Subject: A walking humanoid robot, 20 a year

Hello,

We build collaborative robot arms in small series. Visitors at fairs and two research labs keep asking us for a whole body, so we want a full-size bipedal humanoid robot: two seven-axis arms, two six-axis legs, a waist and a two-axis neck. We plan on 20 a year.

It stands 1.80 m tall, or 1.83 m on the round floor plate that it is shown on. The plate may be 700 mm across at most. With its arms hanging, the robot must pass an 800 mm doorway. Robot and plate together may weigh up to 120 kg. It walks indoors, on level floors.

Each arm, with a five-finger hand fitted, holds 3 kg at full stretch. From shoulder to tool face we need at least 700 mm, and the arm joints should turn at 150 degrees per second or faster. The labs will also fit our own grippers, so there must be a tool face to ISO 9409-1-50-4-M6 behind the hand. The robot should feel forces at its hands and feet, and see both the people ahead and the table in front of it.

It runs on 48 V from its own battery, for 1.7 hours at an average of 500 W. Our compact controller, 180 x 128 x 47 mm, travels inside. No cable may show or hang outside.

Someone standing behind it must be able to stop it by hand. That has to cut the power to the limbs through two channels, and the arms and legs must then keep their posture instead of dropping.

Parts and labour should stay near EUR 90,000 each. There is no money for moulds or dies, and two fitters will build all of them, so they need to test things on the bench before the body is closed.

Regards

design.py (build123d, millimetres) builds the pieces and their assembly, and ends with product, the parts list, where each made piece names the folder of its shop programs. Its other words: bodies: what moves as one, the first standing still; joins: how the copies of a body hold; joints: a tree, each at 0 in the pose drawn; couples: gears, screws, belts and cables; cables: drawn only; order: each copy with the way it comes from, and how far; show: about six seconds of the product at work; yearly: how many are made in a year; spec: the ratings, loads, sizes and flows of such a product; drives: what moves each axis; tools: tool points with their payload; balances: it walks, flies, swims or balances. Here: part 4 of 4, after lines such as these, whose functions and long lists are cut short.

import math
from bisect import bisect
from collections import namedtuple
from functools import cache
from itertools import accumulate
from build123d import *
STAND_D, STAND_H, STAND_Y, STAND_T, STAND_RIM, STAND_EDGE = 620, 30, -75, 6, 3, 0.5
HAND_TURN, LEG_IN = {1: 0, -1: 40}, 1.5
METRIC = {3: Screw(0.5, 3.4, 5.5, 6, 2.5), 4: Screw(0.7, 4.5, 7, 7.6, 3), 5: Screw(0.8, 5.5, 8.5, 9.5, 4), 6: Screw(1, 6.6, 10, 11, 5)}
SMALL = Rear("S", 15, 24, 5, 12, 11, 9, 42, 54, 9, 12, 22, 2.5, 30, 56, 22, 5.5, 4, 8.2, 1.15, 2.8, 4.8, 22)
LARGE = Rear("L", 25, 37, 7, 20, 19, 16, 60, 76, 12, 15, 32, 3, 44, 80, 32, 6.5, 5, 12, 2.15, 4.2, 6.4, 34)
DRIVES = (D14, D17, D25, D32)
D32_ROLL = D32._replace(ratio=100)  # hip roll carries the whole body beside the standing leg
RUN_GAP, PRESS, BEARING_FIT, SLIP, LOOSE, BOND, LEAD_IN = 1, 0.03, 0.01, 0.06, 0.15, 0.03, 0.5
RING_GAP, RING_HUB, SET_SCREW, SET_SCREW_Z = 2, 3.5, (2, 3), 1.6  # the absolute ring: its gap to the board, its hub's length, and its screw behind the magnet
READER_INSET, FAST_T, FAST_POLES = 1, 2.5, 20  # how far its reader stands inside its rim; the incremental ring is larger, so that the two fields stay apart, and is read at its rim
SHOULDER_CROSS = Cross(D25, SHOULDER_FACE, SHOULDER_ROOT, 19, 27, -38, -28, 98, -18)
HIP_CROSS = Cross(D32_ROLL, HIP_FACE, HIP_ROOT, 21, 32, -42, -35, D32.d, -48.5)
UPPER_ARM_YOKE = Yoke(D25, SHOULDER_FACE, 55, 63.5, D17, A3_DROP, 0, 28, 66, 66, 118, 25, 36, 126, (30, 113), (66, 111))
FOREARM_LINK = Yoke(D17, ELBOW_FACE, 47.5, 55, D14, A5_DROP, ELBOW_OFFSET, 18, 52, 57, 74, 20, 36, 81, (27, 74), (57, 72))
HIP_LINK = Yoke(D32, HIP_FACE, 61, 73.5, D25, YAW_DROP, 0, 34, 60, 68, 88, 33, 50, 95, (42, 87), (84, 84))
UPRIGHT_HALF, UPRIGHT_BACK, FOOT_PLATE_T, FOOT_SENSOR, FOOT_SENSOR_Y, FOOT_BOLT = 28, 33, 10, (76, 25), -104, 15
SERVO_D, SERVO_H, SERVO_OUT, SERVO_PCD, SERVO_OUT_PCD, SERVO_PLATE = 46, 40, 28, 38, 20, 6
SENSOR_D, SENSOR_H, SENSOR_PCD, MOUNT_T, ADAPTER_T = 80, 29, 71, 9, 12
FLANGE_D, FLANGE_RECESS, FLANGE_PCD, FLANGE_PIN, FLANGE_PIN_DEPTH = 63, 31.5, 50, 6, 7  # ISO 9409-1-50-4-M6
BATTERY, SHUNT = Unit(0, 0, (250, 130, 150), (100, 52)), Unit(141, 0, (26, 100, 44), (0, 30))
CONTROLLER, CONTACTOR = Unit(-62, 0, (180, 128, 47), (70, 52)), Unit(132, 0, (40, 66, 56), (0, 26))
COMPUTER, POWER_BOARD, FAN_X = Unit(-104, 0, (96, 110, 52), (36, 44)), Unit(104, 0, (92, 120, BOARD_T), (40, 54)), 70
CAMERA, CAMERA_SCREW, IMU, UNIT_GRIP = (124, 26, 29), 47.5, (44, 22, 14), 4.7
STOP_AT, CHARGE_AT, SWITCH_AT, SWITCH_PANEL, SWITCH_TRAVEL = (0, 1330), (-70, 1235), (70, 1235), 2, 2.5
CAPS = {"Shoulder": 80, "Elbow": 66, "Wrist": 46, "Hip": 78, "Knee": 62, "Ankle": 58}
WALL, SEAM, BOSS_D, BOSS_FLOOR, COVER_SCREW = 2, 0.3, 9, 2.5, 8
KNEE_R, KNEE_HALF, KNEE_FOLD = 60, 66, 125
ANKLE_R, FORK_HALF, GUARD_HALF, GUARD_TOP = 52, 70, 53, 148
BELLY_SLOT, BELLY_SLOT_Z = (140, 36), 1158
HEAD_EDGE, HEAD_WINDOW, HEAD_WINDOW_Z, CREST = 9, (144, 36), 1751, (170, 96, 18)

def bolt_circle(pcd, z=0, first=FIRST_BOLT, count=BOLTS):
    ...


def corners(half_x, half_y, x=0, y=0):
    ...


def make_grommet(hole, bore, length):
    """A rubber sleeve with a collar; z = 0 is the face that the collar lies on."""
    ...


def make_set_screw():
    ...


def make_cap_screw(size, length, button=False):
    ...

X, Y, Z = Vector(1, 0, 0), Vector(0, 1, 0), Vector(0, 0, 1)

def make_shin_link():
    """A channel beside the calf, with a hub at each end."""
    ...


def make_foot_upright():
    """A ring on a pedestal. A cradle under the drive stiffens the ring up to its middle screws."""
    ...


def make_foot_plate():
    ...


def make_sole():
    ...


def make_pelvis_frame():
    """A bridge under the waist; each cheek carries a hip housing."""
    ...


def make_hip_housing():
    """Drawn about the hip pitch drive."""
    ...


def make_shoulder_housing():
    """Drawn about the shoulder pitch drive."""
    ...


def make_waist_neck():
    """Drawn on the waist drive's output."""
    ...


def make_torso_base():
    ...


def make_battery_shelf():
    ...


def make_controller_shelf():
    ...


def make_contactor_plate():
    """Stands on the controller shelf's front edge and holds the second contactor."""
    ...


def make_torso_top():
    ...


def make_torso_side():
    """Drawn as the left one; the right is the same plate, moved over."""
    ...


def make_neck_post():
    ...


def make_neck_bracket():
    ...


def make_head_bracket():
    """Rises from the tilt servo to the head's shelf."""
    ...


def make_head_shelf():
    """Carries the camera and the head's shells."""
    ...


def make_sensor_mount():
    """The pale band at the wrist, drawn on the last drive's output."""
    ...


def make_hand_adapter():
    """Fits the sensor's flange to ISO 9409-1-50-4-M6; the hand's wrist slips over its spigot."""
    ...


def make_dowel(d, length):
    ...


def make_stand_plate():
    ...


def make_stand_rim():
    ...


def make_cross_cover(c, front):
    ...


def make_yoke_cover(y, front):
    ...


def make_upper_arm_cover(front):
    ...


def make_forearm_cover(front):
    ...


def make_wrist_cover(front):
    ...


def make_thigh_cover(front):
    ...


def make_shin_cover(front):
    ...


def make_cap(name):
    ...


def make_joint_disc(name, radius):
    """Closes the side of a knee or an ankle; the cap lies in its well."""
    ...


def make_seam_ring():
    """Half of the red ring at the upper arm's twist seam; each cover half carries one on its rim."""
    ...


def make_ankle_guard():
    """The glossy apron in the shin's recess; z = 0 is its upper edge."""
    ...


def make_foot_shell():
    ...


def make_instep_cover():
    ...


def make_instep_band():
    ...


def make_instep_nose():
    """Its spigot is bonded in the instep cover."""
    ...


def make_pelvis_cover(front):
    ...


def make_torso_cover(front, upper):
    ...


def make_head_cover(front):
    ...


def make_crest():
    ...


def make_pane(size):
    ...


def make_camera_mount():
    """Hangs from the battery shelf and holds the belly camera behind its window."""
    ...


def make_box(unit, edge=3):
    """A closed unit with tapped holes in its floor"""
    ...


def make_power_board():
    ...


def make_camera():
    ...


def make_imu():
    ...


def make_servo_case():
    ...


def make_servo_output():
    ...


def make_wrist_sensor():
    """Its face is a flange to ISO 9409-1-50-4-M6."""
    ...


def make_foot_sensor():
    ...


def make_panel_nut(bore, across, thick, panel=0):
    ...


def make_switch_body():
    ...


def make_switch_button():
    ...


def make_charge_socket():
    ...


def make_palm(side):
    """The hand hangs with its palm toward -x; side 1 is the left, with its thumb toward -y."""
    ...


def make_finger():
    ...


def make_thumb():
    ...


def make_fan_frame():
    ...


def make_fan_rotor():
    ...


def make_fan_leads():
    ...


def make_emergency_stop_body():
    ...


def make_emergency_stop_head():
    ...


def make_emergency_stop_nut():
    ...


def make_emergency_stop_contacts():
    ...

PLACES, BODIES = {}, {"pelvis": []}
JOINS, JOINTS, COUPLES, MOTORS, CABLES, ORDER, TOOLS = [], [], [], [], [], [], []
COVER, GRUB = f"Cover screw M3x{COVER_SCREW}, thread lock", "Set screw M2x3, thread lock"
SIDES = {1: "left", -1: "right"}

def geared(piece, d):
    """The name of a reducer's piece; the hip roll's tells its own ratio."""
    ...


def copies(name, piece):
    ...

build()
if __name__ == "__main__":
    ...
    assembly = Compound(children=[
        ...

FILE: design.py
        *copies("Shin link", make_shin_link()),  # Shin link
        *copies("Foot upright", make_foot_upright()),  # Foot upright
        *copies("Foot plate", make_foot_plate()),  # Foot plate
        *copies("Sole", make_sole()),  # Sole
        *copies("Pelvis frame", make_pelvis_frame()),  # Pelvis frame
        *copies("Hip housing", make_hip_housing()),  # Hip housing
        *copies("Shoulder housing", make_shoulder_housing()),  # Shoulder housing
        *copies("Waist neck", make_waist_neck()),  # Waist neck
        *copies("Torso base", make_torso_base()),  # Torso base
        *copies("Battery shelf", make_battery_shelf()),  # Battery shelf
        *copies("Controller shelf", make_controller_shelf()),  # Controller shelf
        *copies("Contactor plate", make_contactor_plate()),  # Contactor plate
        *copies("Torso top", make_torso_top()),  # Torso top
        *copies("Torso side", make_torso_side()),  # Torso side
        *copies("Neck post", make_neck_post()),  # Neck post
        *copies("Neck bracket", make_neck_bracket()),  # Neck bracket
        *copies("Head bracket", make_head_bracket()),  # Head bracket
        *copies("Head shelf", make_head_shelf()),  # Head shelf
        *copies("Sensor mount", make_sensor_mount()),  # Sensor mount
        *copies("Hand adapter", make_hand_adapter()),  # Hand adapter
        *copies("Power board", make_power_board()),  # Power board
        *copies("Camera mount", make_camera_mount()),  # Camera mount
        *copies("Shoulder front cover", make_cross_cover(SHOULDER_CROSS, front=True)),  # Shoulder front cover
        *copies("Shoulder rear cover", make_cross_cover(SHOULDER_CROSS, front=False)),  # Shoulder rear cover
        *copies("Ankle front cover", make_cross_cover(SHOULDER_CROSS, front=True)),  # Ankle front cover
        *copies("Ankle rear cover", make_cross_cover(SHOULDER_CROSS, front=False)),  # Ankle rear cover
        *copies("Hip front cover", make_cross_cover(HIP_CROSS, front=True)),  # Hip front cover
        *copies("Hip rear cover", make_cross_cover(HIP_CROSS, front=False)),  # Hip rear cover
        *copies("Upper arm yoke front cover", make_yoke_cover(UPPER_ARM_YOKE, front=True)),  # Upper arm yoke front cover
        *copies("Upper arm yoke rear cover", make_yoke_cover(UPPER_ARM_YOKE, front=False)),  # Upper arm yoke rear cover
        *copies("Forearm yoke front cover", make_yoke_cover(FOREARM_LINK, front=True)),  # Forearm yoke front cover
        *copies("Forearm yoke rear cover", make_yoke_cover(FOREARM_LINK, front=False)),  # Forearm yoke rear cover
        *copies("Hip yoke front cover", make_yoke_cover(HIP_LINK, front=True)),  # Hip yoke front cover
        *copies("Hip yoke rear cover", make_yoke_cover(HIP_LINK, front=False)),  # Hip yoke rear cover
        *copies("Upper arm front cover", make_upper_arm_cover(front=True)),  # Upper arm front cover
        *copies("Upper arm rear cover", make_upper_arm_cover(front=False)),  # Upper arm rear cover
        *copies("Forearm front cover", make_forearm_cover(front=True)),  # Forearm front cover
        *copies("Forearm rear cover", make_forearm_cover(front=False)),  # Forearm rear cover
        *copies("Wrist front cover", make_wrist_cover(front=True)),  # Wrist front cover
        *copies("Wrist rear cover", make_wrist_cover(front=False)),  # Wrist rear cover
        *copies("Thigh front cover", make_thigh_cover(front=True)),  # Thigh front cover
        *copies("Thigh rear cover", make_thigh_cover(front=False)),  # Thigh rear cover
        *copies("Shin front cover", make_shin_cover(front=True)),  # Shin front cover
        *copies("Shin rear cover", make_shin_cover(front=False)),  # Shin rear cover
        *copies("Pelvis front cover", make_pelvis_cover(front=True)),  # Pelvis front cover
        *copies("Pelvis rear cover", make_pelvis_cover(front=False)),  # Pelvis rear cover
        *copies("Head front cover", make_head_cover(front=True)),  # Head front cover
        *copies("Head rear cover", make_head_cover(front=False)),  # Head rear cover
        *copies("Chest cover", make_torso_cover(front=True, upper=True)),  # Chest cover
        *copies("Belly cover", make_torso_cover(front=True, upper=False)),  # Belly cover
        *copies("Upper back cover", make_torso_cover(front=False, upper=True)),  # Upper back cover
        *copies("Back cover", make_torso_cover(front=False, upper=False)),  # Back cover
        *copies("Shoulder cap", make_cap("Shoulder")),  # Shoulder cap
        *copies("Elbow cap", make_cap("Elbow")),  # Elbow cap
        *copies("Wrist cap", make_cap("Wrist")),  # Wrist cap
        *copies("Hip cap", make_cap("Hip")),  # Hip cap
        *copies("Knee cap", make_cap("Knee")),  # Knee cap
        *copies("Ankle cap", make_cap("Ankle")),  # Ankle cap
        *copies("Knee disc", make_joint_disc("Knee", KNEE_R)),  # Knee disc
        *copies("Ankle disc", make_joint_disc("Ankle", ANKLE_R)),  # Ankle disc
        *copies("Head window", make_pane(HEAD_WINDOW)),  # Head window
        *copies("Belly window", make_pane(BELLY_SLOT)),  # Belly window
        *copies("Seam ring", make_seam_ring()),  # Seam ring
        *copies("Ankle guard", make_ankle_guard()),  # Ankle guard
        *copies("Foot shell", make_foot_shell()),  # Foot shell
        *copies("Instep cover", make_instep_cover()),  # Instep cover
        *copies("Instep band", make_instep_band()),  # Instep band
        *copies("Instep nose", make_instep_nose()),  # Instep nose
        *copies("Crest", make_crest()),  # Crest
        *copies("Fan frame", make_fan_frame()),  # Fan frame
        *copies("Fan rotor", make_fan_rotor()),  # Fan rotor
        *copies("Fan leads", make_fan_leads()),  # Fan leads
        *copies("Battery", make_box(BATTERY)),  # Battery
        *copies("Shunt regulator", make_box(SHUNT)),  # Shunt regulator
        *copies("Motion controller", make_box(CONTROLLER)),  # Motion controller
        *copies("Main contactor", make_box(CONTACTOR)),  # Main contactor
        *copies("Vision computer", make_box(COMPUTER)),  # Vision computer
        *copies("Depth camera", make_camera()),  # Depth camera
        *copies("Inertial sensor", make_imu()),  # Inertial sensor
        *copies("Neck servo case", make_servo_case()),  # Neck servo case
        *copies("Neck servo output", make_servo_output()),  # Neck servo output
        *copies("Wrist force sensor", make_wrist_sensor()),  # Wrist force sensor
        *copies("Foot force sensor", make_foot_sensor()),  # Foot force sensor
        *copies("Stop button body", make_emergency_stop_body()),  # Stop button body
        *copies("Stop button head", make_emergency_stop_head()),  # Stop button head
        *copies("Stop button nut", make_emergency_stop_nut()),  # Stop button nut
        *copies("Stop button contacts", make_emergency_stop_contacts()),  # Stop button contacts
        *copies("Charging socket", make_charge_socket()),  # Charging socket
        *copies("Charging socket nut", make_panel_nut(16, 22, 5)),  # Charging socket nut
        *copies("Left hand palm", make_palm(1)),  # Left hand palm
        *copies("Right hand palm", make_palm(-1)),  # Right hand palm
        *copies("Hand finger", make_finger()),  # Hand finger
        *copies("Hand thumb", make_thumb()),  # Hand thumb
        *copies("Display plate", make_stand_plate()),  # Display plate
        *copies("Display plate rim", make_stand_rim()),  # Display plate rim
        *copies("Neck grommet", make_grommet(10, 8, 8)),  # Neck grommet
        *copies("Main switch body", make_switch_body()),  # Main switch body
        *copies("Main switch button", make_switch_button()),  # Main switch button
        *copies("Main switch nut", make_panel_nut(16.08, 18, 3, SWITCH_PANEL)),  # Main switch nut
        *copies("Flange pin", make_dowel(FLANGE_PIN, 12)),  # Flange pin
        *copies("Set screw M2x3, thread lock", make_set_screw()),  # Set screw M2x3, thread lock
        *copies("Cap screw M3x12, thread lock", make_cap_screw(3, 12)),  # Cap screw M3x12, thread lock
        *copies("Cap screw M3x30, thread lock", make_cap_screw(3, 30)),  # Cap screw M3x30, thread lock
        *copies("Cap screw M3x50, thread lock", make_cap_screw(3, 50)),  # Cap screw M3x50, thread lock
        *copies("Cap screw M3x6, thread lock", make_cap_screw(3, 6)),  # Cap screw M3x6, thread lock
        *copies("Cap screw M4x12, thread lock", make_cap_screw(4, 12)),  # Cap screw M4x12, thread lock
        *copies("Cap screw M4x16, thread lock", make_cap_screw(4, 16)),  # Cap screw M4x16, thread lock
        *copies("Cap screw M4x35, thread lock", make_cap_screw(4, 35)),  # Cap screw M4x35, thread lock
        *copies("Cap screw M4x40, thread lock", make_cap_screw(4, 40)),  # Cap screw M4x40, thread lock
        *copies("Cap screw M5x16, thread lock", make_cap_screw(5, 16)),  # Cap screw M5x16, thread lock
        *copies("Cap screw M5x40, thread lock", make_cap_screw(5, 40)),  # Cap screw M5x40, thread lock
        *copies("Cap screw M5x70, thread lock", make_cap_screw(5, 70)),  # Cap screw M5x70, thread lock
        *copies("Cap screw M6x16, thread lock", make_cap_screw(6, 16)),  # Cap screw M6x16, thread lock
        *copies("Cap screw M6x20, thread lock", make_cap_screw(6, 20)),  # Cap screw M6x20, thread lock
        *copies("Cover screw M3x8, thread lock", make_cap_screw(3, COVER_SCREW, button=True)),  # Cover screw M3x8, thread lock
    ])


# ---------------------------------------------------------------- the product

GREY, DARK, BLACK, RED = "#53585f paint", "#3d4249 paint", "#141517 paint", "#d8473f paint"
LINK_ALLOY, PLAIN_ALLOY, BARE = "aluminium 7075-T6", "aluminium 6061-T6", "aluminium"
GEAR_GRAMS = {14: (210, 110, 40), 17: (300, 170, 55), 25: (620, 360, 130), 32: (1050, 700, 250)}
MOTOR_DATA = {14: (0.25, 5000, 83, 33), 17: (0.5, 4000, 138, 54), 25: (1.0, 4000, 230, 80), 32: (1.9, 4000, 397, 156)}  # N m, rpm, grams of stator and rotor
BRAKE_DATA = {"S": (0.6, 85, 12, 6802), "L": (2.5, 230, 30, 6805)}  # N m, grams of body and disc; the rotor's bearing


def made(names, material, finish, folder=None):
    return {name: {"folder": folder or name.lower().replace(" ", "_"), "material": material, "finish": finish} for name in names}


def bought(name, material, finish, grams, threads=()):
    return {"bought": name, "material": material, "finish": finish, "grams": grams} | ({"threads": list(threads)} if threads else {})


def thread(size, start, way, length, male=False, pitch=None):
    return {"male": male, "d": size, "pitch": pitch or METRIC[size].pitch, "from": list(Vector(start)), "to": list(Vector(start) + way * length)}


def gear_pieces(d):
    gear = f"strain wave reducer, slim hollow unit {d.size}, {d.ratio} to 1, high-torque gear set, with crossed roller and input bearings"
    housing, output, cam = GEAR_GRAMS[d.size]
    pieces = {"Reducer housing": bought(gear, "alloy steel", "grey steel", housing),
              "Reducer output": bought(gear, "bearing steel", "bright steel", output, [thread(d.out_screw, at, -Z, d.out_len - d.disc + 2) for at in bolt_circle(d.out_pcd)]),
              "Wave generator": bought(gear, "bearing steel", "bright steel", cam), "Reducer seal": bought(gear, "rubber NBR", "black rubber", 2)}
    return {geared(name, d): piece for name, piece in pieces.items()}


def drive_pieces(d):
    torque, rpm, stator, rotor = MOTOR_DATA[d.size]
    motor = f"frameless torque motor {d.motor_d} x {d.stack}, bore {d.rotor_bore}, {torque} N m, 48 V, {rpm} rpm"
    pieces = {"Motor stator": bought(motor, "laminated silicon steel, copper", "copper", stator), "Motor rotor": bought(motor, "steel ring with neodymium magnets", "nickel", rotor)}
    return {f"{name} {d.size}": piece for name, piece in pieces.items()} | made([f"Motor sleeve {d.size}", f"Output shaft {d.size}"], PLAIN_ALLOY, BARE) | made([f"Rotor shaft {d.size}"], "alloy steel 42CrMo4", "bright steel")


def rear_pieces(r):
    torque, body, friction, bearing = BRAKE_DATA[r.name]
    brake = f"spring-applied brake {torque} N m, 48 V, thin, hollow, {r.brake_d} x {r.brake_h}"
    pieces = {"Rotor bearing inner ring": {"bought": f"BEARING {bearing}"}, "Rotor bearing outer ring": {"bought": f"BEARING {bearing}"},
              "Brake": bought(brake, "mild steel S235", "zinc steel", body), "Brake disc": bought(brake, "steel hub with linings", "black linings", friction),
              "Standoff": bought(f"male-female hexagon standoff M3 x {r.post_h} + 6, 5.5 across flats, brass", "brass", "brass", 3, [thread(3, (0, 0, -0.75), -Z, 5.25, True), thread(3, (0, 0, r.post_h), -Z, 6)]),
              "Incremental encoder ring": bought(f"magnetic encoder ring {r.fast_d}, bore {r.journal - 1}, {FAST_POLES} poles on its face, incremental, steel-backed", "stainless steel, neodymium", "dark grey steel", 10 if r is SMALL else 20),
              "Absolute encoder ring": bought(f"magnetic encoder ring {r.ring_d}, bore {r.tube}, two poles across it, absolute, on a hub", "stainless steel, neodymium", "dark grey steel", 10,
                                              [thread(SET_SCREW[0], (r.tube / 2, 0, -r.ring_t - SET_SCREW_Z), X, SET_SCREW[1], pitch=0.4)]),
              "Lead grommet": bought(f"rubber cable bush for a hole of {r.bush}", "rubber NBR", "black rubber", 0.1)}
    return {f"{name} {r.name}": piece for name, piece in pieces.items()} | made([f"Servo board {r.name}"], "FR4", "green") | made([f"Cable plate {r.name}"], "PA12", "light grey plastic")


def boxed(name, unit, finish, grams):
    return bought(name, "aluminium", finish, grams, [thread(4, (x, y, 0), Z, 9) for x, y in corners(*unit.screws)])


def halves(*links):
    return [f"{link} {word} cover" for link in links for word in ("front", "rear")]


SERVO, HAND = "geared servo actuator 46, hollow, 5 N m, 24 V, with absolute encoder", "five-finger robot hand with finger motors, encoders and touch sensors, 48 V, CAN"
SWITCH = "panel push button 16 mm, latching, flush, 3 A"
FAN, STOP, SOCKET = "axial fan 60 x 60 x 25, closed corners, 24 V, 38 m3/h", "emergency stop button 22 mm, 30 mm head, twist release, 2 NC", "round charging socket, 16 mm panel, 4 pins, 10 A"
PIECES = {name: piece for family in [*map(gear_pieces, (*DRIVES, D32_ROLL)), *map(drive_pieces, DRIVES), *map(rear_pieces, (SMALL, LARGE))] for name, piece in family.items()}
PIECES |= made(["Cross bracket 25", "Cross bracket 32", "Upper arm yoke", "Forearm yoke", "Hip yoke", "Upper arm frame", "Forearm frame", "Thigh frame", "Wrist frame", "Shin link", "Foot upright", "Foot plate", "Pelvis frame"], LINK_ALLOY, BARE)
PIECES |= made(["Torso base", "Battery shelf", "Controller shelf", "Torso top", "Torso side", "Neck bracket", "Head bracket", "Head shelf", "Waist neck", "Neck post", "Contactor plate"], PLAIN_ALLOY, BARE)
PIECES |= made(["Hip housing", "Shoulder housing", "Hand adapter"], PLAIN_ALLOY, BLACK) | made(["Sensor mount"], PLAIN_ALLOY, BARE)
PIECES |= made([*halves("Upper arm yoke", "Upper arm", "Forearm yoke", "Forearm", "Wrist", "Thigh", "Shin", "Pelvis"), "Chest cover", "Upper back cover", "Back cover", "Knee disc", "Ankle disc", "Instep nose"], "PA12", GREY)
PIECES |= made([*halves("Shoulder", "Head", "Hip yoke"), "Belly cover"], "PA12", DARK) | made([*halves("Hip"), "Ankle guard", "Foot shell", "Instep cover"], "PA12", BLACK)
PIECES |= made(["Ankle front cover"], "PA12", BLACK, "shoulder_front_cover") | made(["Ankle rear cover"], "PA12", BLACK, "shoulder_rear_cover")
PIECES |= made([*(f"{name} cap" for name in CAPS), "Seam ring", "Instep band", "Crest"], "PA12", RED) | made(["Camera mount"], "PA12", "light grey plastic")
PIECES |= made(["Head window", "Belly window"], "acrylic", "#08090b plastic") | made(["Sole"], "rubber", "black rubber") | made(["Power board"], "FR4", "green")
PIECES |= made(["Display plate", "Display plate rim"], "mild steel S235", "#1c1e21 paint")
PIECES |= {name: {"bought": "ISO4762 " + name.split()[2].rstrip(",")} for name in PLACES if name.startswith("Cap screw")} | {COVER: {"bought": f"ISO7380 M3x{COVER_SCREW}", "finish": "blackened steel"}}
PIECES |= {
    GRUB: {"bought": "ISO4026 M2x3"}, "Flange pin": {"bought": "ISO2338 6x12"},
    "Neck grommet": bought("rubber cable bush for a hole of 10", "rubber NBR", "black rubber", 0.4),
    "Battery": boxed("lithium-ion battery 48 V 21 Ah, 1000 Wh, in a metal case with blind inserts, with protection board, enable input, thermistor and 60 A fuse", BATTERY, "blue plastic", 6200),
    "Shunt regulator": boxed("shunt regulator 56 V 100 W with brake resistor", SHUNT, BARE, 220),
    "Motion controller": boxed("compact robot controller 180 x 128 x 47, 30 to 60 V DC, with 24 V outputs", CONTROLLER, "dark grey paint", 1100),
    "Main contactor": boxed("safety contactor 60 V DC 100 A, with mirror contact, coil 48 V", CONTACTOR, "black plastic", 300),
    "Vision computer": boxed("embedded vision computer 24 V 40 W with its own heat sink and fan", COMPUTER, BLACK, 650),
    "Fan frame": bought(FAN, "pbt, glass-filled", "black plastic", 37.7),
    "Fan rotor": bought(FAN, "pbt, glass-filled, on a steel ring magnet", "dark grey plastic", 26),
    "Fan leads": bought(FAN, "copper wire in pvc", "red and black plastic", 0.17),
    "Depth camera": bought("stereo depth camera 124 x 26 x 29, USB", "aluminium", BLACK, 115, [thread(4, (side * CAMERA_SCREW, 0, 0), Z, 8) for side in (-1, 1)]),
    "Inertial sensor": bought("inertial sensor, six axes, USB", "aluminium", "orange paint", 25),
    "Neck servo case": bought(SERVO, "aluminium", BLACK, 190, [thread(3, at, -Z, 11) for at in bolt_circle(SERVO_PCD, -RUN_GAP - SERVO_PLATE, 45, 4)]),
    "Neck servo output": bought(SERVO, "alloy steel", "bright steel", 45, [thread(3, at, -Z, 8) for at in bolt_circle(SERVO_OUT_PCD, 0, 45, 4)]),
    "Wrist force sensor": bought("six-axis force sensor 200 N, 8 N m, 48 V, CAN, tool flange ISO 9409-1-50-4-M6", "aluminium", BARE, 260, [thread(6, at, -Z, 12) for at in bolt_circle(FLANGE_PCD, SENSOR_H, 45, 4)]),
    "Foot force sensor": bought("six-axis force sensor 2500 N, 250 N m, 48 V, CAN", "aluminium", BARE, 330,
                                [thread(5, (x, y, 0), Z, 13) for x, y in corners(21, 21)] + [thread(5, (x, y, FOOT_SENSOR[1]), -Z, 9) for x, y in corners(FOOT_BOLT, FOOT_BOLT)]),
    "Stop button body": bought(STOP, "pa6", "black plastic", 14, [thread(22, (0, 0, -13), Z, 12.5, True, 1.5)]),
    "Stop button head": bought(STOP, "pa6", "red plastic", 9),
    "Stop button nut": bought(STOP, "pa6", "grey plastic", 4, [thread(22, (0, 0, -8), Z, 6, pitch=1.5)]),
    "Stop button contacts": bought(STOP, "pa6", "grey plastic", 28),
    "Charging socket": bought(SOCKET, "zinc", "nickel", 14, [thread(16, (0, 0, -16), Z, 15.5, True, 1)]),
    "Charging socket nut": bought(SOCKET, "zinc", "nickel", 4, [thread(16, (0, 0, -5), Z, 5, pitch=1)]),
    "Main switch body": bought(SWITCH, "stainless steel 304", "stainless steel", 13.7, [thread(16, (0, 0, 0), -Z, 15, True, 1)]),
    "Main switch button": bought(SWITCH, "stainless steel 304", "stainless steel", 2.3),
    "Main switch nut": bought(SWITCH, "nickel brass", "nickel", 2.4, [thread(16, (0, 0, -SWITCH_PANEL), -Z, 3, pitch=1)]),
    **{f"{word.title()} hand palm": bought(HAND, "aluminium", BLACK, 400) for word in SIDES.values()},
    "Hand finger": bought(HAND, "aluminium", BLACK, 30), "Hand thumb": bought(HAND, "aluminium", BLACK, 35)}
GRIP = {f"{word} {finger}": angle for word in SIDES.values() for finger, angle in (("index finger", 32), ("middle finger", 32), ("ring finger", 36), ("little finger", 40), ("thumb", 12))}

product = {
    "name": "Full-size bipedal humanoid robot",
    "yearly": 20,
    "pieces": PIECES,
    "bodies": BODIES,
    "joins": JOINS,
    "joints": JOINTS,
    "couples": COUPLES,
    "drives": MOTORS,
    "tools": TOOLS,
    # Ranges are kept by the controller, which also keeps the limbs from meeting each other; no axis has a hard stop.
    # With its brakes closed and no power it stands on a level floor, but tips backward at about 5 degrees.
    "balances": True,
    # Rails: the main switch closes the battery's enable input. The battery then gives 48 V, 60 A through its fuse to the power board. There its plus goes out through both contactors in series
    #   and back, and feeds five fused branches: right leg 15 A, waist and left leg 15 A, each arm 7.5 A and the shunt regulator 5 A. Controller (5 A) and contactor coils are
    #   fed ahead of the contactors; the controller gives 24 V, 5 A to the computer, the fan and the neck servos. The charging socket goes to the battery's protection board.
    # Stop: each contact of the stop button feeds the coil of its own contactor; when either drops, the 27 large drives lose their supply and their brakes close.
    #   The controller sees their buses fall silent, and halts the neck. When the button is released, and the mirror contacts show that both had opened,
    #   the first contactor closes, the drives charge through 10 ohms past the second, and the second follows 0.4 s later. The charging path's relay is fed by the second contact,
    #   and its wire from between the contactors runs in the second's coil lead. The brakes stay closed until the controller gets a new start command.
    # Joints: a branch carries 48 V, ground and a CAN pair from servo board to servo board through the output shafts, with a keyed plug at each.
    #   Each board drives its motor (red lead, up to 16 A on size S and 55 A on size L) and its brake (blue lead), whose wires are soldered to it, and reads both rings with 14-bit chips.
    # Sensors: wrist sensor and hand hang on the last arm board, the foot sensor on the last leg board; hand and foot sensor end their buses with 120 ohms.
    #   Both cameras and the inertial sensor hang on the computer.
    # A branch is loose, fine-stranded wires in a braided sleeve, which twist in the shaft. It is threaded before its contacts go into their plugs, and fixed with silicone
    "cables": CABLES,
    "order": ORDER,
    "show": [
        {"move": {"neck tilt": 18, "left upper arm twist": 90, "right upper arm twist": 90, "left shoulder pitch": 25, "right shoulder pitch": 20, "left elbow": 60, "right elbow": 85, "left tool turn": -90, "right tool turn": -90 - HAND_TURN[-1]}, "seconds": 1.5},
        {"move": GRIP | {"left wrist bend": 15, "right wrist bend": 15}, "seconds": 0.7},
        {"move": {"waist": 35, "neck pan": 25, "neck tilt": 0, "left shoulder pitch": 55, "right shoulder pitch": 50, "left shoulder roll": 12, "left forearm twist": 50, "right forearm twist": -30}, "seconds": 1.5},
        {"move": dict.fromkeys(GRIP, 0) | {"waist": 0, "neck pan": 0, "left hip pitch": 50, "left hip roll": 8, "left hip yaw": 10, "left knee": 75, "left ankle pitch": -15, "left ankle roll": -6}, "seconds": 1.5},
        {"move": {motor["joint"]: 0 for motor in MOTORS}, "seconds": 1.5}],
    "spec": {"grams": 105000, "size": [None, None, 1800 + STAND_H], "volts": 48, "watts": 500, "run_hours": 1.7},
}
